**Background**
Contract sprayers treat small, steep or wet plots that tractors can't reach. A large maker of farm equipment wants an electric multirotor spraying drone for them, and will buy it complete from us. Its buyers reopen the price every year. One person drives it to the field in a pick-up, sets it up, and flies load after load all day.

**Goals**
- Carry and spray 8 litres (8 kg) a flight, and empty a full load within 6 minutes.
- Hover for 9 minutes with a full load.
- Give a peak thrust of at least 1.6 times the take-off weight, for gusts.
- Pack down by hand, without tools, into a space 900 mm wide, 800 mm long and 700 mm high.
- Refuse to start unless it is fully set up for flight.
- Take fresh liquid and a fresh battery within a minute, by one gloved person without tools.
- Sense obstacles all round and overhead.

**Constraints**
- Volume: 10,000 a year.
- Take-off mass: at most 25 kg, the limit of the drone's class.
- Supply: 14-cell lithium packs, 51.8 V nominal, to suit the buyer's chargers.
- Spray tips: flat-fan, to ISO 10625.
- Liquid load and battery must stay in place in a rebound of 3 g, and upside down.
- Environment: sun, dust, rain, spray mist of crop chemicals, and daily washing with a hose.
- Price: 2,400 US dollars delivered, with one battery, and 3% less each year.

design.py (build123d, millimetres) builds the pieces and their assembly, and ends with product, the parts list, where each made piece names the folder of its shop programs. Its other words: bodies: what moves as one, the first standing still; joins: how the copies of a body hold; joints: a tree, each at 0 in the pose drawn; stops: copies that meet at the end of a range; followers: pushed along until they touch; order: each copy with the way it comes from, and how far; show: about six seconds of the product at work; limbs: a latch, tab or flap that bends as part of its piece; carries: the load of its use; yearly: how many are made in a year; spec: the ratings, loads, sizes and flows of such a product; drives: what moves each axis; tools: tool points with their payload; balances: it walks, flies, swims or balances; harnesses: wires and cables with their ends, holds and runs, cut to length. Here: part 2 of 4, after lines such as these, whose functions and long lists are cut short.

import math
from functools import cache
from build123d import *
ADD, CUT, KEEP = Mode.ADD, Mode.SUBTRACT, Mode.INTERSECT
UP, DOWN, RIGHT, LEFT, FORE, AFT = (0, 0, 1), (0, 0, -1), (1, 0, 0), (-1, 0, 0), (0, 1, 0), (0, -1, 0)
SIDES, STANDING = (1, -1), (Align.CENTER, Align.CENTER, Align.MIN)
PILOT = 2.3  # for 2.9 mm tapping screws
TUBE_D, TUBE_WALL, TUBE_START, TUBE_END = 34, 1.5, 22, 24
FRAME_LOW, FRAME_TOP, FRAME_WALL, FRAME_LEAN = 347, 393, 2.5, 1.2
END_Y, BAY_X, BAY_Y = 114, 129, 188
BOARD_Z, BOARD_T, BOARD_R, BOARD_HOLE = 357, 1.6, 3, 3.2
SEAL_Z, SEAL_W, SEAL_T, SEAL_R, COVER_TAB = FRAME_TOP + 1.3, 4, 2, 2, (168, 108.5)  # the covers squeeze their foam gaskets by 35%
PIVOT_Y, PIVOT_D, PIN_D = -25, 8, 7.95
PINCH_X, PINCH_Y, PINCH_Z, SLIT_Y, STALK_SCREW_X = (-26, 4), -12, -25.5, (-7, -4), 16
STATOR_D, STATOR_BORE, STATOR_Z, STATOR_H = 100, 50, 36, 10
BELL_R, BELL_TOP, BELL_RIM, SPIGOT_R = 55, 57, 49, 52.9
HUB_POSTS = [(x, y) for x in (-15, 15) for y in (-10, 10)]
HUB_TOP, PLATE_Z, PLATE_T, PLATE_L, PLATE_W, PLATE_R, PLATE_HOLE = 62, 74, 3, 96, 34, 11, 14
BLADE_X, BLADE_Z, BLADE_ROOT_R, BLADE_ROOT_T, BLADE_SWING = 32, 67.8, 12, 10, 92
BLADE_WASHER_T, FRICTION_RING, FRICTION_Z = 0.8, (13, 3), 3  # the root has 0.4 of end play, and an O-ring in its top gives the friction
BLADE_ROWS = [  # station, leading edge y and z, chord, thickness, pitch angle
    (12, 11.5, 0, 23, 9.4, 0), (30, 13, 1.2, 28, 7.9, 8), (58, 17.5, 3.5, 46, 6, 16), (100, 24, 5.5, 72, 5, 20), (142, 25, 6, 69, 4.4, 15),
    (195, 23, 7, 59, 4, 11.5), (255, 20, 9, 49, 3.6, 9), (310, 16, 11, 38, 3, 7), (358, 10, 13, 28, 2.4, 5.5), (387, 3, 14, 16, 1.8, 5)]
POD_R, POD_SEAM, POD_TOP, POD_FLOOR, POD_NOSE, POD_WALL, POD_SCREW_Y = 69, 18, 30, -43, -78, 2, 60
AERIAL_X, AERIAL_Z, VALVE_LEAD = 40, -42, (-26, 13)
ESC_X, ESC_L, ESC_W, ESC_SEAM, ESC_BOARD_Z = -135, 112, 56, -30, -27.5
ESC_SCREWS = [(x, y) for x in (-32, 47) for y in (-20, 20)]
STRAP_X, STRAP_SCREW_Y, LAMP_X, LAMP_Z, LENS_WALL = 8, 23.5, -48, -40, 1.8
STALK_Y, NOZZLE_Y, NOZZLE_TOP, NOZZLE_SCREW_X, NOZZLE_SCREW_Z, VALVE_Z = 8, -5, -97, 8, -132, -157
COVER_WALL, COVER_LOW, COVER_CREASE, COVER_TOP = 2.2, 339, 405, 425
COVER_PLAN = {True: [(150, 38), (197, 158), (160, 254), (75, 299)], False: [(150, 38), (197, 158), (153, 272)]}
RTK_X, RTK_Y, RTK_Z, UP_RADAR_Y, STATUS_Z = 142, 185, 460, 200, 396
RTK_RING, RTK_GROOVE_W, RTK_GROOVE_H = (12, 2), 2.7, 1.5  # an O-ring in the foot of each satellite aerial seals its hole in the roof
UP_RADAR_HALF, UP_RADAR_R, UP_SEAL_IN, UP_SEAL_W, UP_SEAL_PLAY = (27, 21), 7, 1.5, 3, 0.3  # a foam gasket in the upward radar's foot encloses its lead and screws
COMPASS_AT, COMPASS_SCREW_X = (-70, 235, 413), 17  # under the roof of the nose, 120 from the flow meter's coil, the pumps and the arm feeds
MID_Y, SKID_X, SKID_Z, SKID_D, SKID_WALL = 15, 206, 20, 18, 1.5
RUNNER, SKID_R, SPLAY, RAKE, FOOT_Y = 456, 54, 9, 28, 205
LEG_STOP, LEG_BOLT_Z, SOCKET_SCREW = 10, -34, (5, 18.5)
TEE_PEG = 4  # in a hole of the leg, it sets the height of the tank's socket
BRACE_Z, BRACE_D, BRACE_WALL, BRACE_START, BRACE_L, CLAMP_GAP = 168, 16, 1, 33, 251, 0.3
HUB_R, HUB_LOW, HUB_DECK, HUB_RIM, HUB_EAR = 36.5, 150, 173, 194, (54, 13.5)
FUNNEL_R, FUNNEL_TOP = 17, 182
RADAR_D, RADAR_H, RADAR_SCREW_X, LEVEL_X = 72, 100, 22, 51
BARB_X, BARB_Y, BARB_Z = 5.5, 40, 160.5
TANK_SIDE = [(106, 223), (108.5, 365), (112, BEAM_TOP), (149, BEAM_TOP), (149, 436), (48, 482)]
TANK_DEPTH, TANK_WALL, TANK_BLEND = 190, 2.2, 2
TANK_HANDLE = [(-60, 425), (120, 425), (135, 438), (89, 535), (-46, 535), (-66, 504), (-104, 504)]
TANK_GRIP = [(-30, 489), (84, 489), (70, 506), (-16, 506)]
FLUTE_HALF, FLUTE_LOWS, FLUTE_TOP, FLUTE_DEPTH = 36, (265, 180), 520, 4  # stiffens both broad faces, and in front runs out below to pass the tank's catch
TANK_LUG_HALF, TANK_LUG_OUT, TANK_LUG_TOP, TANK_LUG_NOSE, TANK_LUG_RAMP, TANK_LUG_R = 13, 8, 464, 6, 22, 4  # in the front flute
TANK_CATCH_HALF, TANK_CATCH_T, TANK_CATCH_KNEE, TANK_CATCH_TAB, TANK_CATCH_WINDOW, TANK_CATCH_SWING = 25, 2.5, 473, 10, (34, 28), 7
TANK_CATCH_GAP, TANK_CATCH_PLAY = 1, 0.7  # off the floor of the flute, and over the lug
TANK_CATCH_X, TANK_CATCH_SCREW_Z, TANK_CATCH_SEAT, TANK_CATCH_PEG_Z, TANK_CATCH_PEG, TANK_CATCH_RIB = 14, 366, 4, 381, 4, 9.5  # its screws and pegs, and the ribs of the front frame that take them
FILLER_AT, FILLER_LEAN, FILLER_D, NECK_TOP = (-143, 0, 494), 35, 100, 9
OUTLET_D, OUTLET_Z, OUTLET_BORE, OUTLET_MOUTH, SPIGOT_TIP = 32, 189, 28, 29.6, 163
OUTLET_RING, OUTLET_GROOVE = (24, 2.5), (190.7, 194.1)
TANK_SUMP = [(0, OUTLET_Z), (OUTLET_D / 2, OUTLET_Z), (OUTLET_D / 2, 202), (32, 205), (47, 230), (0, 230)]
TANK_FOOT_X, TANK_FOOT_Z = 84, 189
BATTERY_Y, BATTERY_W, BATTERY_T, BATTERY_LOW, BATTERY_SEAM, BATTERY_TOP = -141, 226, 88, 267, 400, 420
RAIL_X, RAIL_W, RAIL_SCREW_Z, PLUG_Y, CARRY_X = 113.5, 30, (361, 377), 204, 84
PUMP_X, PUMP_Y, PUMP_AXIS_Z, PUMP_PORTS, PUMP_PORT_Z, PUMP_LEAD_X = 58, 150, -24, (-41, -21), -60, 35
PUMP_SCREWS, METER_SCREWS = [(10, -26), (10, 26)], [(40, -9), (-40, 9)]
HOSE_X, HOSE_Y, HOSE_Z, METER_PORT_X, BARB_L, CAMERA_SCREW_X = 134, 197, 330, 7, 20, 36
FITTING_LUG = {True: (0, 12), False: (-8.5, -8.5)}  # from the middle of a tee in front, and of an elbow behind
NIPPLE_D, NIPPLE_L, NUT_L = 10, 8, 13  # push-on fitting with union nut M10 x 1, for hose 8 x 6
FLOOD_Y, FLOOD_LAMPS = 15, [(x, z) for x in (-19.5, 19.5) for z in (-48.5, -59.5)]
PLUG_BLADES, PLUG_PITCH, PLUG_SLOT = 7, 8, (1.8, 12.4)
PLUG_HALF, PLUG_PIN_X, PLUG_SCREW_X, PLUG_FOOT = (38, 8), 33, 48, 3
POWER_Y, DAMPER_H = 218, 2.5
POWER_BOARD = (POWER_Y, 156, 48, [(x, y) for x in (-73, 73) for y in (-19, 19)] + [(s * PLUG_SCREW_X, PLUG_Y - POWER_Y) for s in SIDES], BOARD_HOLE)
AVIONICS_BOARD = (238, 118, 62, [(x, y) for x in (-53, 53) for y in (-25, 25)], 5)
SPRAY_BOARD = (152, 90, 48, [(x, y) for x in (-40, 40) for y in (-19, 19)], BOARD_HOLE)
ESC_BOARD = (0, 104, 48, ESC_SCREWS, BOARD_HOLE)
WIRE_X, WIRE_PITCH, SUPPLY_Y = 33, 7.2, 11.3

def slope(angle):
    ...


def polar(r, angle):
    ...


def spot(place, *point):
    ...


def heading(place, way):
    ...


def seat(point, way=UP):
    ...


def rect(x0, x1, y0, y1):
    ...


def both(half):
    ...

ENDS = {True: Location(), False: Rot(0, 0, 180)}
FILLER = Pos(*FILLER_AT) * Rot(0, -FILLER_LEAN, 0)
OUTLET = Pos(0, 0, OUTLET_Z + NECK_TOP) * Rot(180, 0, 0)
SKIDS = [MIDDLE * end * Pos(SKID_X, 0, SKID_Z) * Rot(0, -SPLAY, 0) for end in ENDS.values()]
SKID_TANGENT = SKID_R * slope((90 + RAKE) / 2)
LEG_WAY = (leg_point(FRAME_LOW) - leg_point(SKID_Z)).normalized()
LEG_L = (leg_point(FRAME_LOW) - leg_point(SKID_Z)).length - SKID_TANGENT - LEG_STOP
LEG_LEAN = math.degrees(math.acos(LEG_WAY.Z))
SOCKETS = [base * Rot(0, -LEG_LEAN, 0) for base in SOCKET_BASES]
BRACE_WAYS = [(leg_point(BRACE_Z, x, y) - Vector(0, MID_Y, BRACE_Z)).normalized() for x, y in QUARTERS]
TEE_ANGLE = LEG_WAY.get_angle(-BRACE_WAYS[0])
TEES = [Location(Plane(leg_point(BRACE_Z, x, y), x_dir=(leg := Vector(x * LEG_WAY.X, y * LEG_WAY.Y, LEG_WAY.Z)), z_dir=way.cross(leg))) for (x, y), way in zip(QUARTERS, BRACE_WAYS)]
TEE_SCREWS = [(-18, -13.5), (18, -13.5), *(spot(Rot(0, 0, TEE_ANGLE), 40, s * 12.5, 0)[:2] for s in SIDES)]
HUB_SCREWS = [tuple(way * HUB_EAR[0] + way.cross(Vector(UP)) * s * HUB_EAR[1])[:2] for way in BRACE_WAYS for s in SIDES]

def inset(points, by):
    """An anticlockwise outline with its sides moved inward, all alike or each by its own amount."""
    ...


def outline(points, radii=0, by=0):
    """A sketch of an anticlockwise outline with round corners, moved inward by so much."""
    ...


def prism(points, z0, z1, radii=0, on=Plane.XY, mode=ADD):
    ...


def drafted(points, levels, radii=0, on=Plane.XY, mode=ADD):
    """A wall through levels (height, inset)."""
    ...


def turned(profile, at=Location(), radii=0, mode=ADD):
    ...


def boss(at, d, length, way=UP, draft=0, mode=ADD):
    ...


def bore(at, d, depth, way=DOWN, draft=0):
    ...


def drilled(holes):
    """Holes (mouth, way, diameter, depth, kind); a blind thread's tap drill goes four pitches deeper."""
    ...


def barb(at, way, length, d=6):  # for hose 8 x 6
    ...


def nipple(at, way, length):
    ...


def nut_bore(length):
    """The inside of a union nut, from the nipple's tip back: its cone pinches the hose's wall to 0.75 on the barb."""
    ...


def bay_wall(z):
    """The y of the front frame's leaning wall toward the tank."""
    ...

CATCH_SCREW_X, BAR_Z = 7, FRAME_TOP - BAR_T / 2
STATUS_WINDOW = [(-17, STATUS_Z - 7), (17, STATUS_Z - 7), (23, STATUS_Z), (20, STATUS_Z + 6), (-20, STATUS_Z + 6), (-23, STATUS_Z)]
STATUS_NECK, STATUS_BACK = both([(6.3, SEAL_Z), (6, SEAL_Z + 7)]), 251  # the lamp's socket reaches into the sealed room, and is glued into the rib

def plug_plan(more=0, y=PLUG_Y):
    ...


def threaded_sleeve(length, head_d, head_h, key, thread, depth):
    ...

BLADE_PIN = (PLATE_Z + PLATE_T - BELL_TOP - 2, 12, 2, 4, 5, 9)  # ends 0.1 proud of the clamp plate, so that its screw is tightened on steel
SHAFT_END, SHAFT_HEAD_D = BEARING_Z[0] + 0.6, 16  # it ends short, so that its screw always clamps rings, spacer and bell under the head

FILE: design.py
def make_magnet_ring():
    with BuildPart() as part:
        turned(rect(SPIGOT_R + 0.03, BELL_R - 0.5, STATOR_Z - 3, BELL_RIM))
        turned(rect(BELL_R - 1.1, BELL_R, BELL_RIM - 2.5, BELL_RIM), mode=CUT)  # the groove under the bell's rim
        with Locations((0, 0, STATOR_Z + STATOR_H / 2)), PolarLocations(52, 42):
            Box(3, 6, STATOR_H)
    return part.part


CLAMP_PLAN = both([(22, -PLATE_W / 2), (PLATE_L / 2, -12), (PLATE_L / 2, 12), (22, PLATE_W / 2)])


def make_rotor_hub():
    with BuildPart() as part:
        drafted(CLAMP_PLAN, [(BELL_TOP, 0), (HUB_TOP, 0.25)], PLATE_R)
        bore((0, 0, BELL_TOP), SHAFT_HEAD_D + 0.1, 5, UP, -2)
        for x, y in HUB_POSTS:
            boss((x, y, HUB_TOP), 9.2, PLATE_Z - HUB_TOP, UP, 1.5)
            bore((x, y, BELL_TOP), 5.2, PLATE_Z - BELL_TOP, UP, 1.3)
        for s in SIDES:
            bore((s * BLADE_X, 0, BELL_TOP), 13, 2.1, UP, 5)
            bore((s * BLADE_X, 0, HUB_TOP), PIVOT_D + 0.1, 3, DOWN, -2)
    return part.part


def make_clamp_plate():
    with BuildPart() as part:
        prism(CLAMP_PLAN, 0, PLATE_T, PLATE_R)
        with Locations(*HUB_POSTS):
            Hole(2.25)
        with Locations((BLADE_X, 0), (-BLADE_X, 0)):
            Hole(PIVOT_D / 2 + 0.05)
        Hole(PLATE_HOLE / 2)
    return part.part


def make_blade_pin():
    return threaded_sleeve(*BLADE_PIN)


BLADE_POCKETS = [(rect(10.5, 60, 2.5, 6.5), 1.5), (rect(10.5, 56, -5.5, -1.5), -0.5)]  # they core the root out from below
BLADE_ARCH = 0.035  # of the chord
BLADE_LAND = 0.8  # blunt edges, for the mould's parting
AEROFOIL = [(0, 0), (0.04, 0.42), (0.14, 0.8), (0.32, 1), (0.55, 0.87), (0.8, 0.47), (1, 0)]  # thickness along the chord


def blade_faces(x, lead, high, chord, thick, angle):
    """Points of the upper and the lower face at one station."""
    out = x - BLADE_ROWS[0][0]
    above, arch = 0.5 + min(0.35, out / 150), BLADE_ARCH * chord * min(1, out / 120)
    return [[(lead - f * chord, high - f * chord * slope(angle) + 4 * f * (1 - f) * arch + s * (BLADE_LAND / 2 + share * t * (thick - BLADE_LAND))) for f, t in AEROFOIL] for s, share in ((1, above), (-1, 1 - above))]


def blade_section(x, *sizes):
    upper, lower = blade_faces(x, *sizes)
    with BuildSketch(Plane.YZ.offset(x)) as sketch:
        with BuildLine():
            for face in (upper, lower):
                add(Edge.make_spline([Vector(p) for p in face], parameters=[f ** 0.8 for f, _ in AEROFOIL]))
            Line(upper[0], lower[0])
            Line(upper[-1], lower[-1])
        make_face()
    return sketch.sketch


@cache
def make_blade_ccw():
    half = BLADE_ROOT_T / 2
    with BuildPart() as part:
        drafted(rect(-BLADE_ROOT_R, 14, -BLADE_ROOT_R, BLADE_ROOT_R), [(-half, 0.15), (0, 0), (half, 0.15)], [11.8, 9, 9, 11.8])
        loft([blade_section(*row) for row in BLADE_ROWS])
        turned([(0, -half), (4.15, -half), (4.08, 0), (4.15, half), (0, half)], mode=CUT)
        turned([(7, -half), (9, -half), (8.8, 0), (7.2, 0)], mode=CUT)
        turned([(6.2, FRICTION_Z), (9.8, FRICTION_Z), (9.9, half), (6.1, half)], mode=CUT)
        for plan, top in BLADE_POCKETS:
            drafted(plan, [(-half, 0), (top, 0.3)], 1.8, mode=CUT)
    return part.part


def make_blade_cw():
    with BuildPart() as part:
        mirror(make_blade_ccw(), about=Plane.XZ)
    return part.part


# Pod

POD_NOTCH = [(-17, -46), (17, -46), (17.8, POD_SEAM + 1), (-17.8, POD_SEAM + 1)]


@cache
def bowl_form(wall):
    top = POD_SEAM + bool(wall)
    with BuildPart() as part:
        drafted(rect(POD_NOSE, -10, -25, 25), [(-52, 2 + wall), (top, wall)], 6)
        prism([(-90, -60), (0, -60), (0, POD_FLOOR + wall), (-38, POD_FLOOR + wall), (-70, -49 + wall), (-90, -49 + wall)], -30, 30, on=Plane.XZ, mode=CUT)
        turned([(0, POD_FLOOR + wall), (30 - wall / 4, POD_FLOOR + wall), (POD_R - 2.5 - wall, -24 + wall * 0.6), (POD_R - wall, top), (0, top)], radii=[0, 0, 8 - wall, 0, 0])
        boss((AERIAL_X, 0, AERIAL_Z + wall), 20 - 2 * wall, 16, UP, -3)
        for s in SIDES:
            boss((0, s * POD_SCREW_Y, POD_SEAM - POD_WALL + wall), 6.2 + 1.6 * wall, 60, DOWN, -0.7, CUT)
    return part.part


def make_pod_bowl():
    with BuildPart() as part:
        add(bowl_form(0))
        add(bowl_form(POD_WALL), mode=CUT)
        prism(POD_NOTCH, POD_NOSE - 1, POD_NOSE + 6, on=Plane.YZ, mode=CUT)
        bore((AERIAL_X, 0, AERIAL_Z), 6.4, POD_WALL, UP)  # takes the aerial in front, and drains the pods behind
        bore((*VALVE_LEAD, POD_FLOOR), 7, POD_WALL, UP)
        for s in SIDES:
            drafted(rect(-3, 3, s * 65.4 - 1.4, s * 65.4 + 1.4), [(-19, -0.1), (POD_SEAM - 1, 0.3)])
            bore((s * STALK_SCREW_X, 0, POD_FLOOR), 4.5, POD_WALL, UP)
            bore((0, s * POD_SCREW_Y, POD_SEAM), 3.2, POD_WALL)
    return part.part


@cache
def rim_form(wall):
    low = POD_SEAM - bool(wall)
    with BuildPart() as part:
        turned([(0, low), (POD_R - wall, low), (POD_R - 0.2 - wall, POD_SEAM + 3 - wall / 3), (64 - wall / 2, POD_TOP - wall), (0, POD_TOP - wall)], radii=[0, 0, 0, 4 - wall, 0])
        drafted(rect(POD_NOSE, -40, -25, 25), [(low, wall), (POD_SEAM + 4.5 - wall, 0.8 + wall)], 6)
    return part.part


def make_pod_rim():
    with BuildPart() as part:
        add(rim_form(0))
        add(rim_form(POD_WALL), mode=CUT)
        bore((0, 0, POD_TOP), 2 * BELL_R + 2, 3)
        for s in SIDES:
            boss((0, s * POD_SCREW_Y, POD_SEAM), 6, 10.5, UP, -1)
            bore((0, s * POD_SCREW_Y, POD_SEAM), PILOT + 0.1, 9.5, UP, 0.6)
    return part.part


STALK_FLANGE, STALK_BORE = 4.5, [(0, -88), (3, -88), (9.6, POD_FLOOR), (0, POD_FLOOR)]


def make_nozzle_stalk():
    axis = Pos(0, STALK_Y, 0)
    with BuildPart() as part:
        drafted(rect(-22, 22, POD_FLOOR - STALK_FLANGE, POD_FLOOR + 5), [(-STALK_Y - 13, 0.2), (-STALK_Y, 0), (13, 0.2)], 1.5, Plane.XZ)
        split(bisect_by=Plane.XY.offset(POD_FLOOR), keep=Keep.BOTTOM)
        turned([(0, -92), (5.4, -91), (12, POD_FLOOR - 1), (0, POD_FLOOR - 1)], axis)
        drafted(both([(12.5, NOZZLE_SCREW_Z - 6), (12.5, NOZZLE_SCREW_Z + 6), (7, NOZZLE_SCREW_Z + 14), (8, -70)]), [(-STALK_Y, 0), (4 - STALK_Y, 0.1)], 2, Plane.XZ)
        for s in SIDES:
            drafted(rect(s * 5.2 - 1.5, s * 5.2 + 1.5, NOZZLE_SCREW_Z + 2, -66), [(-STALK_Y - 6, 0.1), (-STALK_Y, 0)], 1, Plane.XZ)
        turned(STALK_BORE, axis, mode=CUT)
        for s in SIDES:
            boss((s * NOZZLE_SCREW_X, STALK_Y, NOZZLE_SCREW_Z), 7, 5, FORE, 1)
            bore((s * NOZZLE_SCREW_X, STALK_Y + 5, NOZZLE_SCREW_Z), PILOT, 9, AFT)
            bore((s * STALK_SCREW_X, 0, POD_FLOOR), 4.7, STALK_FLANGE, DOWN, 1)
    return part.part


# Speed controller

ESC_PLAN = rect(-ESC_L / 2, ESC_L / 2, -ESC_W / 2, ESC_W / 2)
LENS_PLAN = rect(LAMP_X - 7.6, LAMP_X + 7.2, -27, 27)
ESC_NOTCH = [(-16, -46), (16, -46), (17, ESC_SEAM + 1), (-17, ESC_SEAM + 1)]
SINK_HOLES = [((x, y, ESC_BOARD_Z), UP, 3, 8.5, "tap") for x, y in ESC_SCREWS] + [((STRAP_X, s * STRAP_SCREW_Y, -8), DOWN, 3, 8.5, "blind") for s in SIDES]
THERMAL_PAD = rect(4, 26, -18, 18)
ESC_RIM = ESC_SEAM - 0.6  # the cover leaves a gap for the sealant
ESC_LEADS = {"supply": (-10.5, -40.5, 9.6), "motor": (7.5, -40.8, 8), "signal": (-6, -32.8, 2.9), "valve": (7, -32.8, 2.9)}  # y, z and size of each bundle in the notch


def make_controller_sink(cast=False):
    with BuildPart() as part:
        drafted(ESC_PLAN, [(ESC_SEAM, 0), (-22, 0.22)], 6)
        drafted(ESC_PLAN, [(ESC_SEAM, 2), (-24.2, 2.4)], 6, mode=CUT)
        drafted(THERMAL_PAD, [(ESC_BOARD_Z + 0.8, 0), (-24, -0.3)], 2)
        for x, y in ESC_SCREWS:
            boss((x, y, ESC_BOARD_Z), 6.5, 3.5, UP, -3)
            boss((x, y, -19), 6.5, 3, DOWN, -3)
        for s in SIDES:
            for x in (-48, -41, -23, -16, -9, 22, 40):
                drafted(rect(x - 1, x + 1, s * 18 - 8, s * 18 + 8), [(-22, 0), (-16, 0.25)])
            drafted(rect(STRAP_X + s * 7 - 1.5, STRAP_X + s * 7 + 1.5, -19, 19), [(-22, 0), (-9, 0.4)])
            boss((STRAP_X, s * STRAP_SCREW_Y, -8), 6.5, 14, DOWN, -2)
        bore((-60, 0, 0), TUBE_D, 120, RIGHT)
        if not cast:
            drilled(SINK_HOLES)
    return part.part


@cache
def esc_cover_form(wall):
    with BuildPart() as part:
        drafted(ESC_PLAN, [(-52 + wall, 3.5 + wall / 2), (-48 + wall / 3, 0.5 + wall), (ESC_RIM + bool(wall), wall)], 6)
        drafted(rect(-70, LAMP_X + 8, -40, 40), [(-60, -0.6 - wall), (LAMP_Z + wall, -wall)], mode=CUT)
        for x, y in ESC_SCREWS:
            boss((x, y, ESC_RIM - POD_WALL + wall), 6.2 + 1.6 * wall, 22, DOWN, -1, CUT)
    return part.part


def make_controller_cover():
    with BuildPart() as part:
        add(esc_cover_form(0))
        add(esc_cover_form(POD_WALL), mode=CUT)
        prism(ESC_NOTCH, ESC_L / 2 - 3, ESC_L / 2 + 1, on=Plane.YZ, mode=CUT)
        drafted(LENS_PLAN, [(LAMP_Z - 0.8, LENS_WALL + 0.3), (LAMP_Z, LENS_WALL + 0.15)], 6.5)  # locates the lens
        prism(rect(LAMP_X - 4, LAMP_X + 4, -16, 16), LAMP_Z - 1, LAMP_Z + POD_WALL, 2, mode=CUT)
        for x, y in ESC_SCREWS:
            drafted(rect(x - 3, x + 3, y * 1.25 - 1.4, y * 1.25 + 1.4), [(-49, 0), (ESC_RIM - 0.5, 0.2)])
            boss((x, y, ESC_RIM), 7, ESC_BOARD_Z - BOARD_T - ESC_RIM)
            bore((x, y, ESC_BOARD_Z), 3.4, 6)
    return part.part


def make_controller_seal():  # sealant, laid wet round the rim and between the leads; the cover closes on it
    with BuildPart() as part:
        prism(ESC_PLAN, ESC_RIM, ESC_SEAM, 6)
        prism(inset(ESC_PLAN, POD_WALL), ESC_RIM, ESC_SEAM, 4, mode=CUT)
        prism(ESC_NOTCH, ESC_L / 2 - 3.5, ESC_L / 2, on=Plane.YZ)
        split(bisect_by=Plane.XY.offset(ESC_SEAM), keep=Keep.BOTTOM)
        for y, z, d in ESC_LEADS.values():
            bore((ESC_L / 2, y, z), d, 4, LEFT)
    return part.part


def lens_form(wall):
    with BuildPart() as part:
        drafted(LENS_PLAN, [(LAMP_Z - 14 + wall, 3.6 + wall / 2), (LAMP_Z - 12.5 + wall * 0.7, 1.6 + wall * 0.8), (LAMP_Z - 9, 0.4 + wall), (LAMP_Z, wall)], 6.5)
    return part.part


def make_lamp_lens():
    with BuildPart() as part:
        add(lens_form(0))
        add(lens_form(LENS_WALL), mode=CUT)
    return part.part


def make_controller_strap():
    r = TUBE_D / 2
    with BuildPart() as part:
        with BuildSketch(Plane.YZ):
            Circle(r + 2.5)
            split(bisect_by=Plane.XZ, keep=Keep.BOTTOM)
            Polygon(*both([(28.5, -7), (28.3, -3), (r + 2.6, -3), (r + 2.5, 0)]), align=None)
            Circle(r, mode=CUT)
            Polygon(*both([(r + 0.2, -7), (r, 0)]), align=None, mode=CUT)
        extrude(amount=11, both=True)
        drafted(rect(-10, 10, -40, 40), [(-7, 0), (20, 0.5)], mode=KEEP)
        for s in SIDES:
            bore((0, s * STRAP_SCREW_Y, -3), 3.5, 4, DOWN, 1)
    return part.part


# Landing gear


def skid_ends():
    way = polar(1, 90 + RAKE)
    return [Vector(0, s * (RUNNER / 2 + SKID_TANGENT + (LEG_L + SKID_TANGENT) * way[0]), (LEG_L + SKID_TANGENT) * way[1]) for s in SIDES]


SKID_HOLES = [(spot(SKIDS[0].inverse() * s, 0, SKID_D / 2, LEG_BOLT_Z), heading(SKIDS[0].inverse() * s, AFT), 4.3, SKID_D, "drill") for s in (SOCKETS[0], SOCKETS[3])]
SKID_HOLES += [(spot(SKIDS[0].inverse() * t, 0, 0, -SKID_D / 2), heading(SKIDS[0].inverse() * t, UP), TEE_PEG + 0.1, 3, "drill") for t in (TEES[0], TEES[3])]


def make_skid():
    front, rear = skid_ends()
    with BuildPart() as part:
        with BuildLine() as path:
            FilletPolyline(front, (0, RUNNER / 2 + SKID_TANGENT, 0), (0, -RUNNER / 2 - SKID_TANGENT, 0), rear, radius=SKID_R)
        with BuildSketch(Plane(front, x_dir=(0, *polar(1, RAKE)), z_dir=(0, *polar(-1, 90 + RAKE)))):
            Circle(SKID_D / 2)
            Circle(SKID_D / 2 - SKID_WALL, mode=CUT)
        sweep(path=path.wire())
        drilled(SKID_HOLES)
    return part.part


def make_brace():
    with BuildPart() as part:
        with BuildSketch():
            Circle(BRACE_D / 2)
            Circle(BRACE_D / 2 - BRACE_WALL, mode=CUT)
        extrude(amount=BRACE_L)
    return part.part


def make_foot():
    r = SKID_D / 2 - 0.2
    with BuildPart() as part:
        turned([(r, -20), (r + 3, -20), (r + 3.5, -2.5), (SKID_Z - 4.5, -2.5), (SKID_Z - 4, -17), (SKID_Z - 1.5, -17), (SKID_Z, -12), (SKID_Z, 12), (SKID_Z - 1.5, 17), (SKID_Z - 4, 17), (SKID_Z - 4.5, 2.5),
                (r + 3.5, 2.5), (r + 3, 20), (r, 20)])
    return part.part


SOCKET_FACE = Rot(0, LEG_LEAN, 0)
SOCKET_HOLES = [(spot(SOCKET_FACE, SOCKET_SCREW[0], s * SOCKET_SCREW[1], 0), heading(SOCKET_FACE, DOWN), 5.5, 4, "drill") for s in SIDES] + [((0, 13.2, LEG_BOLT_Z), AFT, 4.3, 26.4, "drill")]


def make_leg_socket(drill=True):
    """z runs up the leg; the flange lies flat under the frame."""
    flange, face = rect(-15, 21, -25, 25), Plane(SOCKET_FACE)
    with BuildPart() as part:
        boss((0, 0, -45), 24.4, 55, UP, -0.6)
        drafted(rect(-4.5, 4.5, -13, 13), [(-45, 0.15), (10, -0.4)], 1)
        split(bisect_by=face, keep=Keep.BOTTOM)
        loft([face * outline(flange, 6), Pos(0, 0, -4 / LEG_WAY.Z) * (face * outline(flange, 6, 0.08))], ruled=True)
        turned([(0, -45), (9.9, -45), (9.35, -44), (SKID_D / 2 + 0.03, -LEG_STOP), (8, -LEG_STOP), (8.3, 10), (0, 10)], mode=CUT)
        if drill:
            drilled(SOCKET_HOLES)
    return part.part


def half_sleeve(at, way, d, start, end):
    turned([(0, start), (d / 2, start), (d / 2 + 3, start + 2), (d / 2 + 3, end - 2), (d / 2, end), (0, end)], seat(at, way))


def tee_half(side, ear, hole):
    brace = (*polar(1, TEE_ANGLE), 0)
    with BuildPart() as part:
        half_sleeve((0, 0, 0), RIGHT, SKID_D, -26, 26)
        half_sleeve((0, 0, 0), brace, BRACE_D, 0, 48)
        for x, y in TEE_SCREWS:
            boss((x, y, 0), 8, ear, (0, 0, side), 1.5)
        split(bisect_by=Plane.XY.offset(side * CLAMP_GAP), keep=Keep.TOP if side > 0 else Keep.BOTTOM)
        bore((-30, 0, 0), SKID_D, 60, RIGHT)
        bore((0, 0, 0), BRACE_D, 50, brace)
        for x, y in TEE_SCREWS:
            bore((x, y, 0), hole, ear, (0, 0, side))
    return part.part


def make_tee_cap():
    return tee_half(1, 6, 3.2)


def make_tee_body():
    with BuildPart() as part:
        add(tee_half(-1, 8.5, PILOT))
        boss((0, 0, -SKID_D / 2 - 0.5), TEE_PEG, 3.2, UP, 2)
    return part.part


BARB_NOTCH = [(-11.5, BARB_Z - 5.5), (11.5, BARB_Z - 5.5), (12.5, BRACE_Z + 1), (-12.5, BRACE_Z + 1)]


def hub_sleeves(side, ear, hole):
    for way in BRACE_WAYS:
        half_sleeve((0, 0, BRACE_Z), way, BRACE_D, 25, 66)
    for x, y in HUB_SCREWS:
        boss((x, y, BRACE_Z), 9, ear, (0, 0, side), 1.5)
        bore((x, y, BRACE_Z), hole, ear, (0, 0, side))
    split(bisect_by=Plane.XY.offset(BRACE_Z + side * CLAMP_GAP), keep=Keep.TOP if side > 0 else Keep.BOTTOM)
    for way in BRACE_WAYS:
        bore(way * 28 + Vector(0, 0, BRACE_Z), BRACE_D, 40, way)


def make_lower_hub():
    with BuildPart() as part:
        turned([(0, HUB_LOW), (HUB_R - 0.5, HUB_LOW), (HUB_R, BRACE_Z), (0, BRACE_Z)])
        hub_sleeves(-1, 8.5, PILOT)
        turned([(0, HUB_LOW + 3), (HUB_R - 3.5, HUB_LOW + 3), (HUB_R - 3, BRACE_Z), (0, BRACE_Z)], radii=[0, 1.5, 0, 0], mode=CUT)
        prism(BARB_NOTCH, -40, -28, on=Plane.XZ, mode=CUT)
        for s in SIDES:
            bore((s * RADAR_SCREW_X, 0, HUB_LOW), 4.5, 3, UP)
    return part.part


def make_upper_hub():
    """Its deck is a funnel that catches the tank's spigot 7.8 off centre, and keeps the socket's O-ring down."""
    with BuildPart() as part:
        turned([(0, BRACE_Z), (HUB_R, BRACE_Z), (HUB_R - 0.7, HUB_RIM), (HUB_R - 3, HUB_RIM), (HUB_R - 3.6, FUNNEL_TOP), (0, FUNNEL_TOP)])
        drafted(rect(30, LEVEL_X + 8, -10, 10), [(BRACE_Z, 0), (BRACE_Z + 4, 0.1)], 3)
        hub_sleeves(1, 6, 3.2)
        turned([(0, BRACE_Z), (HUB_R - 3, BRACE_Z), (HUB_R - 3.3, FUNNEL_TOP - 3), (FUNNEL_R + 1.5, FUNNEL_TOP - 3), (13.5, HUB_DECK), (10.3, HUB_DECK), (10.4, HUB_DECK + 1),
                (FUNNEL_R, FUNNEL_TOP), (0, FUNNEL_TOP)], mode=CUT)
        for s in SIDES:
            bore((LEVEL_X, s * 5, BRACE_Z + 4), 3.5, 4, DOWN, 1)
    return part.part


SOCKET_PORT = [(0, 6), (1.6, 6), (1.95, BARB_Y), (0, BARB_Y)]


def make_tank_socket():  # its pin lifts the tank's poppet
    low = HUB_LOW + 3
    with BuildPart() as part:
        turned([(0, low), (13.8, low), (14, BARB_Z), (13.7, HUB_DECK), (0, HUB_DECK)])
        drafted(rect(-RADAR_SCREW_X, RADAR_SCREW_X, -1.5, 1.5), [(low, 0.15), (BARB_Z, 0)])
        for s in SIDES:
            boss((s * RADAR_SCREW_X, 0, BARB_Z), 10, BARB_Z - low, DOWN, 1)
            bore((s * RADAR_SCREW_X, 0, BARB_Z), 4.4, BARB_Z - low, DOWN, -1)
            barb((s * BARB_X, 6, BARB_Z), FORE, BARB_Y - 6)
            boss((s * BARB_X, 6, BARB_Z), 9, BARB_Y - 18, FORE)
            turned(SOCKET_PORT, seat((s * BARB_X, 0, BARB_Z), FORE), mode=CUT)
        turned([(0, SPIGOT_TIP + 2), (1.4, SPIGOT_TIP + 2), (1.7, low + 3), (10, low + 3), (10.18, HUB_DECK - 2.7), (11.5, HUB_DECK - 2.7), (11.5, HUB_DECK), (0, HUB_DECK)], mode=CUT)
    return part.part


# Tank. Both caps close by a bayonet; along its axis the neck's lugs begin at 0 and its mouth lies at NECK_TOP.

FILLER_BAYONET, OUTLET_BAYONET = (FILLER_D / 2, 13), (OUTLET_D / 2, 6)  # radius of the neck, half width of a cap's lug
LUG_H, LUG_W = 3, 2.2


def bayonet_turn(r, half):
    return int(180 - sum(math.degrees(math.asin(x / (r + 0.3))) for x in (half, half + LUG_W)))


def neck_lugs(at, r, half, height):
    with BuildPart() as lugs:
        for end in ENDS.values():
            drafted([(-half - 4, 1), (-half + 2, 0), (half + 0.1, 0), (half + 0.1, -3.4), (half + LUG_W, -3.4), (half + LUG_W, -1), (half - 1, LUG_W), (-half - 4, LUG_W)], [(-r - 4, 0.15), (6 - r, -0.15)], on=Plane(end * Rot(90, 0, 0)))
        turned(rect(r - 1, r + height, -5, 6), mode=KEEP)
    add(at * lugs.part)


def cap_lugs(r, half, top, taper):
    """The skirt, and two lugs that are moulded through windows outside the gasket."""
    inner = r + LUG_H + 0.3
    with BuildPart() as window:
        turned([(r + 0.3, -0.1), (inner, -0.1), (inner + 0.15, 14), (r + 0.15, 14)])
        drafted(rect(-half, half, -60, 60), [(-0.1, 0), (14, -0.15)], mode=KEEP)
    with BuildPart() as lugs:
        turned(rect(r + 0.3, inner + 1, -3, -0.1))
        prism(rect(-half, half, -60, 60), -3, 0, mode=KEEP)
    turned([(inner + 0.03, -3), (inner + 2.3 + taper, -3), (inner + 2.3 - taper, top), (inner - 0.12, top)])
    add(lugs.part)
    add(window.part, mode=CUT)

@cache
def tank_form(wall):
    half, blend = TANK_DEPTH / 2 - wall, TANK_BLEND + wall
    with BuildPart() as handle:
        drafted(TANK_HANDLE, [(wall - 17, 0.5 + wall), (0, wall), (17 - wall, 0.5 + wall)], [10, 10, 10, 22, 22, 4, 10], Plane.XZ)
        drafted(TANK_GRIP, [(wall - 17, -0.6 - wall), (0, -wall), (17 - wall, -0.6 - wall)], 5, Plane.XZ, CUT)
        fillet([edge for face in handle.faces().filter_by(Plane.XZ) for edge in face.edges()], 6.5 - wall)
    with BuildPart() as filler:
        r, top = FILLER_D / 2 - wall, NECK_TOP + bool(wall)
        turned([(0, -72), (r + 8, -72), (r + 10, -13 - wall), (0, -13 - wall)], FILLER * Pos(4, 0, 0), [0, 0, 5 - wall, 0])
        turned([(0, -40), (r, -40), (r, top), (0, top)], FILLER)
        fillet(filler.edges(Select.NEW), 0.5 + wall)
    with BuildPart() as lug:  # its ramp bends the catch aside, and its square top lies under the catch's bar
        tip, sections = half - FLUTE_DEPTH + TANK_LUG_OUT, []
        for back, by in ((TANK_LUG_OUT + 3, wall), (0, wall + 0.15)):
            low = TANK_LUG_TOP - TANK_LUG_NOSE - back / slope(TANK_LUG_RAMP) + wall * slope(TANK_LUG_RAMP / 2)
            sections.append(Plane.XZ.offset(back - tip) * outline(rect(by - TANK_LUG_HALF, TANK_LUG_HALF - by, low, TANK_LUG_TOP - by)))
        loft(sections, ruled=True)
        fillet(lug.edges() - lug.edges().group_by(Axis.Y)[0], TANK_LUG_R - wall)
    with BuildPart() as part:
        drafted(both(TANK_SIDE), [(-half, 2 + wall), (0, wall), (half, 2 + wall)], [16, 60, 2, 16, 16, 50, 50, 16, 16, 2, 60, 16], Plane.XZ)
        fillet([edge for face in part.faces().filter_by(Plane.XZ) for edge in face.edges()], 12 - wall)
        for end, low in zip(ENDS.values(), FLUTE_LOWS):
            drafted(rect(-FLUTE_HALF, FLUTE_HALF, low, FLUTE_TOP), [(half - FLUTE_DEPTH, 2 * FLUTE_DEPTH - wall / 4), (half + 1, -2 - wall / 4)], 20, Plane(end * Rot(90, 0, 0)), CUT)
            turned([(0, TANK_FOOT_Z + wall), (14 - wall, TANK_FOOT_Z + wall), (21 - wall, 238), (0, 238)], end * Pos(-TANK_FOOT_X, 0, 0), [0, 7 - wall, 0, 0])
            fillet(part.edges(Select.NEW), blend)
        turned(inset(TANK_SUMP, [wall] * 4 + [0, 0]), Rot(0, 0, 45), [0, 0, 0.5 + wall, 6 - wall, 0, 0])
        fillet(part.edges(Select.NEW), blend)
        for limb in (filler, handle):
            add(limb.part)
            fillet(part.edges(Select.NEW), blend)
        add(lug.part)
        fillet(part.edges(Select.NEW), 1 + wall)
        for at, (r, half) in ((FILLER, FILLER_BAYONET), (OUTLET, OUTLET_BAYONET)):
            neck_lugs(at, r - wall, half, 0.35 if wall else LUG_H)  # inside, the skin dips behind each lug
    return part.part


TANK_HOLES = [((0, 0, OUTLET_Z), UP, OUTLET_BORE, 18, "drill")]


def make_tank():
    with BuildPart() as part:
        add(tank_form(0))
        add(tank_form(TANK_WALL), mode=CUT)
        drilled(TANK_HOLES)
        bore((0, 0, OUTLET_Z), OUTLET_MOUTH, 2, UP, 45)
    return part.part


TANK_CATCH_Y, TANK_CATCH_LOW, TANK_CATCH_TOP = MID_Y + TANK_DEPTH / 2 - FLUTE_DEPTH + TANK_CATCH_GAP, TANK_CATCH_SCREW_Z - 10, TANK_CATCH_KNEE + TANK_CATCH_TAB


def make_tank_catch():
    """x runs forward from its face toward the tank. Its window snaps over the tank's lug, which pulls in the plane of the leaf; a thumb on the flared tab pushes it clear."""
    t, half, tab, (wide, high) = TANK_CATCH_T, TANK_CATCH_HALF, TANK_CATCH_TAB, TANK_CATCH_WINDOW
    wall = lambda z: bay_wall(z) - TANK_CATCH_Y
    heel, deep, bar = FRAME_TOP - 1, wall(FRAME_LOW), TANK_LUG_TOP + TANK_CATCH_PLAY
    leaf = [(0, TANK_CATCH_LOW), (t, TANK_CATCH_LOW), (t, TANK_CATCH_KNEE - t * slope(22.5)), (tab + t * math.sqrt(2), TANK_CATCH_TOP), (tab, TANK_CATCH_TOP), (0, TANK_CATCH_KNEE)]
    with BuildPart() as foot:  # ribs and bosses, cut to the lean of the frame's wall
        drafted(rect(2 - half, half - 2, heel - 1.8, heel), [(t - 1, 0), (deep, 0.1)], on=Plane.YZ)
        for y in (-TANK_CATCH_X, TANK_CATCH_X):
            drafted(rect(y - 0.9, y + 0.9, TANK_CATCH_SCREW_Z, heel - 1), [(t - 1, 0), (deep, 0.1)], on=Plane.YZ)
            boss((t - 1, y, TANK_CATCH_SCREW_Z), 13, deep - t + 1, RIGHT, 1)
        prism([(deep, FRAME_LOW), (deep + 1, FRAME_LOW), (deep + 1, FRAME_TOP), (wall(FRAME_TOP), FRAME_TOP)], -half, half, on=Plane.XZ, mode=CUT)
    with BuildPart() as part:
        prism(leaf, -half, half, [0, 0, 3, 0.8, 0, 3 + t], Plane.XZ)
        drafted(rect(-half, half, TANK_CATCH_LOW, TANK_CATCH_TOP + 1), [(0, 0), (tab + 2 * t, 0.25)], 5, Plane.YZ, KEEP)
        drafted(rect(-wide / 2, wide / 2, bar - high, bar), [(0, 0), (t, -0.05)], 3, Plane.YZ, CUT)
        add(foot.part)
        fillet(part.edges(Select.NEW), 1)
        for y in (-TANK_CATCH_X, TANK_CATCH_X):
            r, tip = TANK_CATCH_PEG / 2, wall(TANK_CATCH_PEG_Z) + 3.5
            turned([(0, t), (r + 0.08, t), (r, tip - 0.6), (r - 0.6, tip), (0, tip)], seat((0, y, TANK_CATCH_PEG_Z), RIGHT))
            bore((0, y, TANK_CATCH_SCREW_Z), 8.6, TANK_CATCH_SEAT, RIGHT, 1)
            bore((TANK_CATCH_SEAT, y, TANK_CATCH_SCREW_Z), 4.5, deep, RIGHT, -1)
    return part.part


CAP_ROOF, CAP_TOP, CAP_LOW, CAP_R, GASKET_T = NECK_TOP + 2.6, 14, -12, 65, 4


def make_filler_cap():
    r = FILLER_D / 2
    with BuildPart() as part:
        turned([(4, CAP_ROOF), (r - 7, CAP_ROOF), (r - 6.8, 5), (r - 5.1, 5), (r - 4.9, CAP_ROOF), (57.5, CAP_ROOF), (59.3, 8), (59.8, 0), (CAP_R - 2.5, -2), (CAP_R - 2.2, CAP_LOW), (CAP_R, CAP_LOW),
                (CAP_R - 0.3, -0.5), (62, 1.2), (61.5, 9), (58.5, CAP_TOP), (4, CAP_TOP)])
        for angle in range(0, 360, 45):
            drafted(rect(61, CAP_R - 0.6, -1.5, 1.5), [(-0.5, 0), (8, 0.4)], on=Plane(Rot(0, 0, angle)))
        cap_lugs(*FILLER_BAYONET, 12, -0.1)
    return part.part


def make_outlet_cap():  # its collar seals in the neck's bore, so the bayonet bears no squeeze; its spigot plugs into the tank socket
    rim, floor, tip = OUTLET_D / 2 + LUG_H + 2.5, NECK_TOP + 1.2, OUTLET_Z + NECK_TOP - SPIGOT_TIP
    land, groove, step = OUTLET_BORE / 2 - 0.15, OUTLET_RING[0] / 2, OUTLET_Z + NECK_TOP - OUTLET_GROOVE[0]
    with BuildPart() as part:
        turned([(7.25, floor), (rim - 0.5, floor), (rim, 11), (rim - 0.5, floor + 2.5), (10.05, floor + 2.5), (9.85, tip - 2), (9.2, tip), (7, tip)])
        turned([(10.4, 1), (groove + 0.02, 1), (groove + 0.08, step), (land, step), (land + 0.04, floor), (10.2, floor)])
        for angle in range(0, 360, 60):
            drafted(rect(rim - 1, rim + 3, -1.2, 1.2), [(-3, 0), (floor, 0.25)], on=Plane(Rot(0, 0, angle)))
        cap_lugs(*OUTLET_BAYONET, 11, 0.1)
    return part.part


# Battery

BATTERY_PLAN = rect(-BATTERY_W / 2, BATTERY_W / 2, -BATTERY_T / 2, BATTERY_T / 2)
SOCKET_Y = -PLUG_Y - BATTERY_Y
LID_PLAN = both([(42, SOCKET_Y - 14), (42, -BATTERY_T / 2), (BATTERY_W / 2, -BATTERY_T / 2), (BATTERY_W / 2, BATTERY_T / 2)])
LID_RADII = [8, 3, 14, 14, 14, 14, 3, 8]


def make_battery_case():
    with BuildPart() as tongue:  # locates the lid for welding
        drafted(BATTERY_PLAN, [(BATTERY_SEAM, 1.2), (BATTERY_SEAM + 1.2, 1.4)], 14)
        drafted(BATTERY_PLAN, [(BATTERY_SEAM, 2.2), (BATTERY_SEAM + 1.2, 2.15)], 14, mode=CUT)
        prism(rect(-50, 50, -BATTERY_T, 0), BATTERY_SEAM, BATTERY_TOP, mode=CUT)
    with BuildPart() as part:
        for s in SIDES:  # ribs that run on the edges of the rails
            y = s * (RAIL_W / 2 + 2)
            loft([Plane.XY.offset(z) * outline(rect(-x, x, y - t, y + t)) for z, x, t in ((300, 116, 0.8), (BATTERY_SEAM, 117, 1.7))], ruled=True)
        drafted(BATTERY_PLAN, [(BATTERY_LOW, 3.5), (BATTERY_LOW + 2, 1.5), (BATTERY_SEAM, 0)], 14)
        drafted(BATTERY_PLAN, [(BATTERY_LOW + 2.2, 4.6), (BATTERY_LOW + 3.1, 3.7), (BATTERY_SEAM, 2.2)], 14, mode=CUT)
        add(tongue.part)
    return part.part


def make_battery_lid():
    with BuildPart() as part:
        drafted(LID_PLAN, [(BATTERY_SEAM, 0), (BATTERY_TOP, 0.4)], LID_RADII)
        drafted(LID_PLAN, [(BATTERY_SEAM, 2.2), (BATTERY_TOP - 2.5, 2.6)], LID_RADII, mode=CUT)
        drafted(LID_PLAN, [(BATTERY_SEAM, 1.15), (BATTERY_SEAM + 1.2, 1.3)], LID_RADII, mode=CUT)
        bore((0, -28, BATTERY_TOP), 12.4, 3)  # for the power button
        for s in SIDES:
            boss((s * CARRY_X, 0, BATTERY_TOP - 2), 8.5, 8, DOWN, 1)
            bore((s * CARRY_X, 0, BATTERY_TOP), 3.3, 10)
    return part.part


def carry_arch(lift):
    with BuildSketch(Plane.XZ) as sketch:
        with BuildLine():
            ThreePointArc((-CARRY_X + 10, lift), (0, 18 + lift), (CARRY_X - 10, lift))
            Polyline((CARRY_X - 10, lift), (150, lift), (150, -50), (-150, -50), (-150, lift), (-CARRY_X + 10, lift))
        make_face()
    return sketch.sketch


def make_battery_handle():
    with BuildPart() as part:
        extrude(carry_arch(3), 15, both=True)
        extrude(carry_arch(0), 15, both=True, mode=CUT)
        drafted(rect(-CARRY_X - 9, CARRY_X + 9, -11, 11), [(0, 0), (22, 0.5)], 8, mode=KEEP)
        for s in SIDES:
            bore((s * CARRY_X, 0, 3), 4.6, 3)
    return part.part


RAIL_TOP, RAIL_SEAT_X = 385, 126.5


def make_battery_rail():
    """The battery stands on its foot, and its edges taper with the case's ribs, 0.2 clear. The barb of its tongue keeps the pack from rattling, and lets go to a firm pull."""
    low, back = BATTERY_LOW - 4, RAIL_X + 2.5
    plan = both([(RAIL_W / 2 + 1.35, low), (RAIL_W / 2 + 0.25, RAIL_TOP)])
    with BuildPart() as part:
        drafted(plan, [(RAIL_X, 0), (132, 0.3)], 3, Plane.YZ)
        drafted(plan, [(back, 2.8), (132, 2.5)], 4, Plane.YZ, CUT)
        for z in RAIL_SCREW_Z:
            boss((back, 0, z), 13.4, 16, RIGHT, 1)
            bore((RAIL_X, 0, z), 8.6, RAIL_SEAT_X - RAIL_X, RIGHT, 1)
            bore((RAIL_SEAT_X, 0, z), 4.5, 6, RIGHT, -1)
        prism([(BAY_X, FRAME_TOP), (BAY_X + FRAME_LEAN - 0.05, FRAME_LOW + 2), (124, FRAME_LOW), (121, low - 1), (140, low - 1), (140, FRAME_TOP)], -20, 20, on=Plane.XZ, mode=CUT)
        drafted(rect(-12, 12, low, BATTERY_LOW), [(RAIL_X - 16, 0.2), (RAIL_X, 0)], 1, Plane.YZ)
        prism(rect(-10, 10, RAIL_TOP - 2, BATTERY_TOP + 8), RAIL_X, back, 1.5, Plane.YZ)
        prism([(RAIL_X - 2.8, BATTERY_TOP + 2.1), (RAIL_X, BATTERY_TOP - 0.7), (RAIL_X, BATTERY_TOP + 8), (RAIL_X - 2.8, BATTERY_TOP + 2.8)], -8, 8, on=Plane.XZ)
    return part.part


CATCH_HALF, CATCH_FOOT, CATCH_T, CATCH_HOOK, CATCH_ROOT, CATCH_TOP, CATCH_SWING = 12, 5.3, 2, 9.4, FRAME_TOP + 1, 434, 9
CATCH_SEAT = 2.8


def make_battery_catch():
    """x runs aft from the bay bar. Its square hook locks the lid down by 3; the thumb of the hand on the handle pushes it clear."""
    back, hook = CATCH_FOOT - CATCH_T, BATTERY_TOP + 0.3
    with BuildPart() as part:
        drafted(rect(-CATCH_HALF, CATCH_HALF, BAR_Z - 5, CATCH_ROOT), [(0, 0.1), (back, 0)], 2, Plane.YZ)
        prism(rect(-CATCH_HALF, CATCH_HALF, BAR_Z - 5, CATCH_TOP), back, CATCH_FOOT, [2, 2, 5, 5], Plane.YZ)
        for y in (-8, 0, 8):
            drafted(rect(y - 1.5, y + 1.5, hook - 0.05, hook + 10), [(CATCH_FOOT, 0), (CATCH_HOOK, 0.05)], on=Plane.YZ)
        prism([(CATCH_HOOK, hook + 1.5), (CATCH_HOOK, hook + 10), (CATCH_FOOT, hook + 10)], -CATCH_HALF, CATCH_HALF, on=Plane.XZ, mode=CUT)
        for s in SIDES:
            bore((CATCH_FOOT, s * CATCH_SCREW_X, BAR_Z), 6.4, CATCH_FOOT - CATCH_SEAT, LEFT, 1)
            bore((0, s * CATCH_SCREW_X, BAR_Z), 3.4, CATCH_SEAT, RIGHT)
    return part.part


# Boards

def bare_board(_, length, width, holes, hole_d):
    with BuildPart() as part:
        with BuildSketch():
            RectangleRounded(length, width, BOARD_R)
            with Locations(*holes):
                Circle(hole_d / 2, mode=CUT)
        extrude(amount=BOARD_T)
    return part.part


def make_power_board():
    with BuildPart() as part:
        add(bare_board(*POWER_BOARD))
        with BuildSketch():
            with Locations((0, PLUG_Y - POWER_BOARD[0])), GridLocations(PLUG_PITCH, 0, PLUG_BLADES, 1):
                SlotOverall(PLUG_SLOT[1], PLUG_SLOT[0], 90)
        extrude(amount=BOARD_T, mode=CUT)
    return part.part


def make_avionics_board():
    return bare_board(*AVIONICS_BOARD)


def make_spray_board():
    return bare_board(*SPRAY_BOARD)


def make_controller_board():
    with BuildPart() as part:
        add(bare_board(*ESC_BOARD))
        for y, leads in ((SUPPLY_Y, 2), (-WIRE_PITCH, 3)):
            with Locations((WIRE_X, y)), GridLocations(0, WIRE_PITCH, 1, leads):
                Hole(1.5)
    return part.part


# Bought units

def make_nozzle_valve():
    with BuildPart() as part:
        turned([(0, -190), (9, -190), (9, -176), (6, -174), (6, -119), (0, -119)])
        nipple((0, 0, -119), UP, NOZZLE_TOP + 119)
        prism(rect(-12.5, 12.5, NOZZLE_SCREW_Z - 5, NOZZLE_SCREW_Z + 5), -9, 9, 4, Plane.XZ)
        turned([(0, -10), (7, -10), (9, -6), (9, 10), (14, 10), (14, 19), (13, 19), (13, 41), (11, 43), (0, 43)], seat((0, 0, VALVE_Z), LEFT))
        bore((0, 0, NOZZLE_TOP), 4, 95)
        for s in SIDES:
            bore((s * NOZZLE_SCREW_X, 9, NOZZLE_SCREW_Z), 3.2, 18, AFT)
    return part.part


def make_hose_union():
    with BuildPart() as part:
        turned([(6, -21.5), (7, -20.5), (7, -3), (5.5, 0), *nut_bore(21.5)], Pos(0, 0, NOZZLE_TOP))
    return part.part


def make_hose_nut():
    with BuildPart() as part:
        turned([(6.4, -NUT_L), (6.4, -2), (5.2, 0), *nut_bore(NUT_L)])
    return part.part


def make_nozzle_cap():
    with BuildPart() as part:
        turned(rect(0, 16, -203, -177), radii=[0, 7, 4, 0])
        for on in (Plane.XZ, Plane.YZ):
            prism(rect(-21, 21, -199, -179), -2.5, 2.5, 6, on)
        bore((0, 0, -177), 18, 13)
        bore((0, 0, -177), 12, 26)
    return part.part


def make_nozzle_tip():  # ISO 10625 size 01, 110 degree flat fan
    with BuildPart() as part:
        turned([(2, -190), (2, -203), (0.5, -205), (0.5, -207), (4, -207), (6, -204), (6, -190)])
        prism([(-1.2, -207), (1.2, -207), (0, -205.2)], -6, 6, on=Plane.YZ, mode=CUT)
    return part.part


def make_radio_aerial():
    with BuildPart() as part:
        turned([(0, -90), (3.5, -90), (4.2, -10), (6, -8), (6, 0), (3, 0), (3, 7), (0, 7)], radii=[0, 2.5, 0, 0, 0, 0, 0, 0])
    return part.part


def make_satellite_aerial():
    with BuildPart() as part:
        turned([(0, -9), (4, -9), (4, 0), (21, 0), (20, 8), (18.5, 10), (17, 40), (0, 40)], radii=[0, 0, 0, 0, 0, 0, 4, 0])
        turned(rect(RTK_RING[0] / 2, RTK_RING[0] / 2 + RTK_GROOVE_W, 0, RTK_GROOVE_H), mode=CUT)
    return part.part


def make_radar():
    r = RADAR_D / 2
    with BuildPart() as part:
        turned([(0, -RADAR_H), (r - 0.5, -RADAR_H), (r + 0.5, -14), (r + 1.5, -14), (r + 1.5, 0), (0, 0)], radii=[0, 3, 0, 0, 1, 0])
        turned([(0, 2 - RADAR_H), (r - 3, 2 - RADAR_H), (r - 3, -24), (4, -24), (4, -10), (1.5, -10), (1.5, 0), (0, 0)], mode=CUT)
        for s in SIDES:
            bore((s * RADAR_SCREW_X, 0, 0), 4, 9)
    return part.part


def make_radar_scanner():
    with BuildPart() as part:
        turned([(0, -30), (24, -30), (24, -24.2), (3.97, -24.2), (3.97, -10.2), (0, -10.2)])
        prism(rect(-29, 29, -4, 4), 2.2 - RADAR_H, -30)
    return part.part


UP_RADAR_PLAN = rect(-UP_RADAR_HALF[0], UP_RADAR_HALF[0], -UP_RADAR_HALF[1], UP_RADAR_HALF[1])
UP_SEAL_EDGES, UP_GROOVE_H = (UP_SEAL_IN, UP_SEAL_IN + UP_SEAL_W), SEAL_Z - FRAME_TOP


def up_seal_plan(play=0):
    outer, inner = UP_SEAL_EDGES
    return outline(UP_RADAR_PLAN, UP_RADAR_R, outer - play) - outline(UP_RADAR_PLAN, UP_RADAR_R, inner + play)


def make_upward_radar():
    with BuildPart() as part:
        drafted(UP_RADAR_PLAN, [(0, 0), (11, 1), (14, 4)], UP_RADAR_R)
        extrude(up_seal_plan(UP_SEAL_PLAY), UP_GROOVE_H, dir=UP, mode=CUT)
        for s in SIDES:
            bore((s * 18, 0, 0), 3, 8, UP)
    return part.part


def make_upward_radar_gasket():
    with BuildPart() as part:
        extrude(up_seal_plan(), SEAL_T, dir=UP)
    return part.part


def make_camera():
    with BuildPart() as part:
        prism(rect(-30, 30, -18, 0), -10, 22, 2, Plane.XZ)
        prism(rect(-41, 41, -11, -1), -3, 0, 3)
        prism(rect(-16, 16, -42, -17), -10, -1, on=Plane.XZ)
        prism(rect(-28, 28, -69, -39), -FLOOD_Y, -1, 5, Plane.XZ)
        boss((0, 10, -20), 15, 5, FORE, 10)
        bore((0, 15, -20), 8, 1, AFT)
        for s in SIDES:
            bore((s * CAMERA_SCREW_X, -6, 0), 3.4, 3)
    return part.part


def make_status_lamp():
    face = Plane((0, COVER_PLAN[False][-1][1] - COVER_WALL, COVER_LOW - 1), x_dir=RIGHT, z_dir=(0, -1, -1.8 / (COVER_CREASE - COVER_LOW)))
    with BuildPart() as part:
        prism(inset(STATUS_WINDOW, 0.2), -270, -262, 2.8, Plane.XZ)
        prism(STATUS_NECK, -262, -STATUS_BACK, on=Plane.XZ)
        prism(rect(-27, 27, STATUS_Z - COVER_LOW - 9, STATUS_Z - COVER_LOW + 8.5), 0, 2, 3, face)
        for x in (-10, 0, 10):
            bore((x, 270, STATUS_Z), 7, 2, AFT)
    return part.part


def make_led_lens():
    with BuildPart() as part:
        turned(rect(0, 3.5, 0, 3.5), radii=[0, 0, 1.4, 0])
    return part.part


def make_pump():
    axis = seat((0, 0, PUMP_AXIS_Z), RIGHT)
    with BuildPart() as part:
        prism(rect(-21, 21, PUMP_AXIS_Z - 21, PUMP_AXIS_Z + 21), -50, -12, 7, Plane.YZ)
        turned(rect(0, 20, -12, 50), axis, [0, 0, 3, 0])
        prism(rect(-2, 22, -31, 31), -4, 0, 5)
        prism(rect(-8, 44, -9, 9), -8, 0, 3)
        turned([(0, -20), (3, -20), (3, -4), (14, -4), (14, 38), (3, 38), (3, 46), (1, 46), (1, 50), (0, 50)], axis, mode=CUT)
        for x in PUMP_PORTS:
            nipple((x, 0, PUMP_PORT_Z + 16), DOWN, 16)
            bore((x, 0, PUMP_PORT_Z), 4, 24, UP)
        bore((PUMP_PORTS[0] - 3, 0, PUMP_PORT_Z + 23), 5, 26, RIGHT)
        for x, y in PUMP_SCREWS:
            bore((x, y, 0), 4.5, 4)
    return part.part


def make_pump_rotor():
    with BuildPart() as part:
        turned([(0, -19.8), (2.97, -19.8), (2.97, -3.8), (13.5, -3.8), (13.5, 37.8), (2.97, 37.8), (2.97, 45.8), (0, 45.8)], seat((0, 0, PUMP_AXIS_Z), RIGHT))
    return part.part


def make_flow_meter():
    level = HOSE_Z - FRAME_LOW
    with BuildPart() as part:
        prism(rect(-34, 34, -13, 13), -44, 0, 4)
        prism(rect(-45, 45, -14, 14), -3, 0, 4)
        for s in SIDES:
            nipple((s * METER_PORT_X, 0, PUMP_PORT_Z + 16), DOWN, 16)
            nipple((s * 34, 0, level), (s, 0, 0), 16)
            bore((s * METER_PORT_X, 0, PUMP_PORT_Z), 3.8, level - PUMP_PORT_Z, UP)
            bore((s * 50, 0, level), 4, 53 - METER_PORT_X, (-s, 0, 0))
        for x, y in METER_SCREWS:
            bore((x, y, 0), 3.4, 3)
    return part.part


def hose_fitting(ways, lug):  # a peg and a screw clock it under the frame
    top = FRAME_LOW - HOSE_Z
    with BuildPart() as part:
        turned([(0, -6), (6, -6), (6, top), (1.95, top), (1.95, top + FRAME_WALL), (0, top + FRAME_WALL)], radii=[0, 0.8, 0, 0, 0, 0])
        prism(rect(0, math.hypot(*lug) + 4.5, -4.5, 4.5), top - 3, top, [0, 4, 4, 0], Plane((0, 0, 0), x_dir=lug))
        bore((*lug, top), 4.5, 3)
        for way in ways:
            nipple((0, 0, 0), way, BARB_L)
        bore((0, 0, 3), 6, 6)
        for way in ways:
            bore((0, 0, 0), 4, BARB_L, way)
    return part.part


TEE_WAYS, ELBOW_WAYS = [LEFT, RIGHT, AFT], [RIGHT, FORE]


def make_hose_tee():
    return hose_fitting(TEE_WAYS, FITTING_LUG[True])


def make_hose_elbow():
    return hose_fitting(ELBOW_WAYS, FITTING_LUG[False])


def make_level_sensor():
    with BuildPart() as part:
        drafted(rect(-7, 7, -9, 9), [(0, 0), (44, 0.5), (48, 2)], 4)
        for s in SIDES:
            bore((0, s * 5, 0), 3, 8, UP)
    return part.part


def make_tank_valve():
    tip, top = SPIGOT_TIP, OUTLET_Z - 1.2
    with BuildPart() as part:
        turned([(5.5, tip - 1.7), (6.6, tip - 1.7), (7.4, tip - 0.2), (6.98, tip - 0.2), (7.23, top), (8.5, top), (8.5, top + 1), (5.5, top + 1)])
        boss((0, 0, tip + 2), 4, 15)
        prism(rect(-6, 6, -0.75, 0.75), tip + 13, tip + 17)
    return part.part


def make_strainer():  # its foot closes the groove of the outlet's O-ring
    r = OUTLET_RING[0] / 2
    with BuildPart() as part:
        turned([(r + 0.02, 0), (13.7, 0), (13.7, 4), (11, 5), (10, 22), (0, 22), (0, 21), (9, 21), (9, 2.9), (r - 0.01, 2.9)])
        with Locations((0, 0, 12)), PolarLocations(10, 8):
            Box(4, 4, 15, mode=CUT)
    return part.part


def make_vent_valve():
    with BuildPart() as part:
        turned([(1, CAP_ROOF - 3), (3.5, CAP_ROOF - 3), (4.8, CAP_ROOF), (4, CAP_ROOF), (4, CAP_TOP), (9, CAP_TOP), (8, CAP_TOP + 1.5), (1, CAP_TOP + 2)])
    return part.part


def make_cell_pack():
    with BuildPart() as part:
        prism(rect(-104, 104, -38, 38), BATTERY_LOW + 2.2, BATTERY_SEAM + 1, 8)
        prism(rect(-72, 72, -38, 38), BATTERY_SEAM + 1, BATTERY_TOP - 2.5, 4)
        prism(rect(-39, 39, SOCKET_Y - 11, -30), BATTERY_SEAM + 0.2, BATTERY_TOP - 2.5, 6)
        boss((0, -28, BATTERY_TOP - 3), 12, 3.5)
        with Locations((0, SOCKET_Y, BATTERY_SEAM + 6)), GridLocations(PLUG_PITCH, 0, PLUG_BLADES, 1):
            Box(1.9, 12.6, 12, mode=CUT)
        for s in SIDES:
            turned([(0, 0), (4, 0), (2.6, 1.4), (2.6, 16.5), (0, 16.5)], Pos(s * PLUG_PIN_X, SOCKET_Y, BATTERY_SEAM), mode=CUT)
    return part.part


def make_battery_plug():  # screwed through the board to the frame; its guide pins catch the pack 3 off centre, before the blades meet it
    foot, face = BOARD_Z + BOARD_T, BATTERY_SEAM - 0.3
    with BuildPart() as part:
        prism(plug_plan(0, 0), foot, face, 2)
        prism(plug_plan(5, 0), FRAME_TOP - 2.5, FRAME_TOP, 3)
        prism(rect(-PLUG_SCREW_X - 4.5, PLUG_SCREW_X + 4.5, -5, 5), foot, foot + PLUG_FOOT, 3)
        for k in range(PLUG_BLADES):
            x = (k - PLUG_BLADES // 2) * PLUG_PITCH
            drafted(rect(x - 0.75, x + 0.75, -6, 6), [(face, 0), (face + 9, 0), (face + 10.5, 0.5)])
            prism(rect(x - 0.75, x + 0.75, -5.5, 5.5), BOARD_Z - 2, foot)
        for s in SIDES:
            turned([(0, 0), (2.5, 0), (2.5, 12), (1, 16), (0, 16)], Pos(s * PLUG_PIN_X, 0, face))
            bore((s * PLUG_SCREW_X, 0, foot), 3.4, PLUG_FOOT, UP)
    return part.part


def make_thermal_pad():
    with BuildPart() as part:
        prism(THERMAL_PAD, ESC_BOARD_Z, ESC_BOARD_Z + 1, 2)
    return part.part


def make_compass():
    with BuildPart() as part:
        prism(rect(-COMPASS_SCREW_X - 4, COMPASS_SCREW_X + 4, -8, 8), -2, 0, 4)
        prism(rect(-12, 12, -8, 8), 0, 7, 2)
        for s in SIDES:
            bore((s * COMPASS_SCREW_X, 0, 0), 3.2, 2)
    return part.part


DAMPER_L = 2 * DAMPER_H + BOARD_T


def make_board_damper():
    waist = AVIONICS_BOARD[4] / 2
    with BuildPart() as part:
        turned([(1.9, 0), (4, 0), (4, DAMPER_H), (waist, DAMPER_H), (waist, DAMPER_H + BOARD_T), (4, DAMPER_H + BOARD_T), (3.2, DAMPER_L), (1.9, DAMPER_L)])
    return part.part
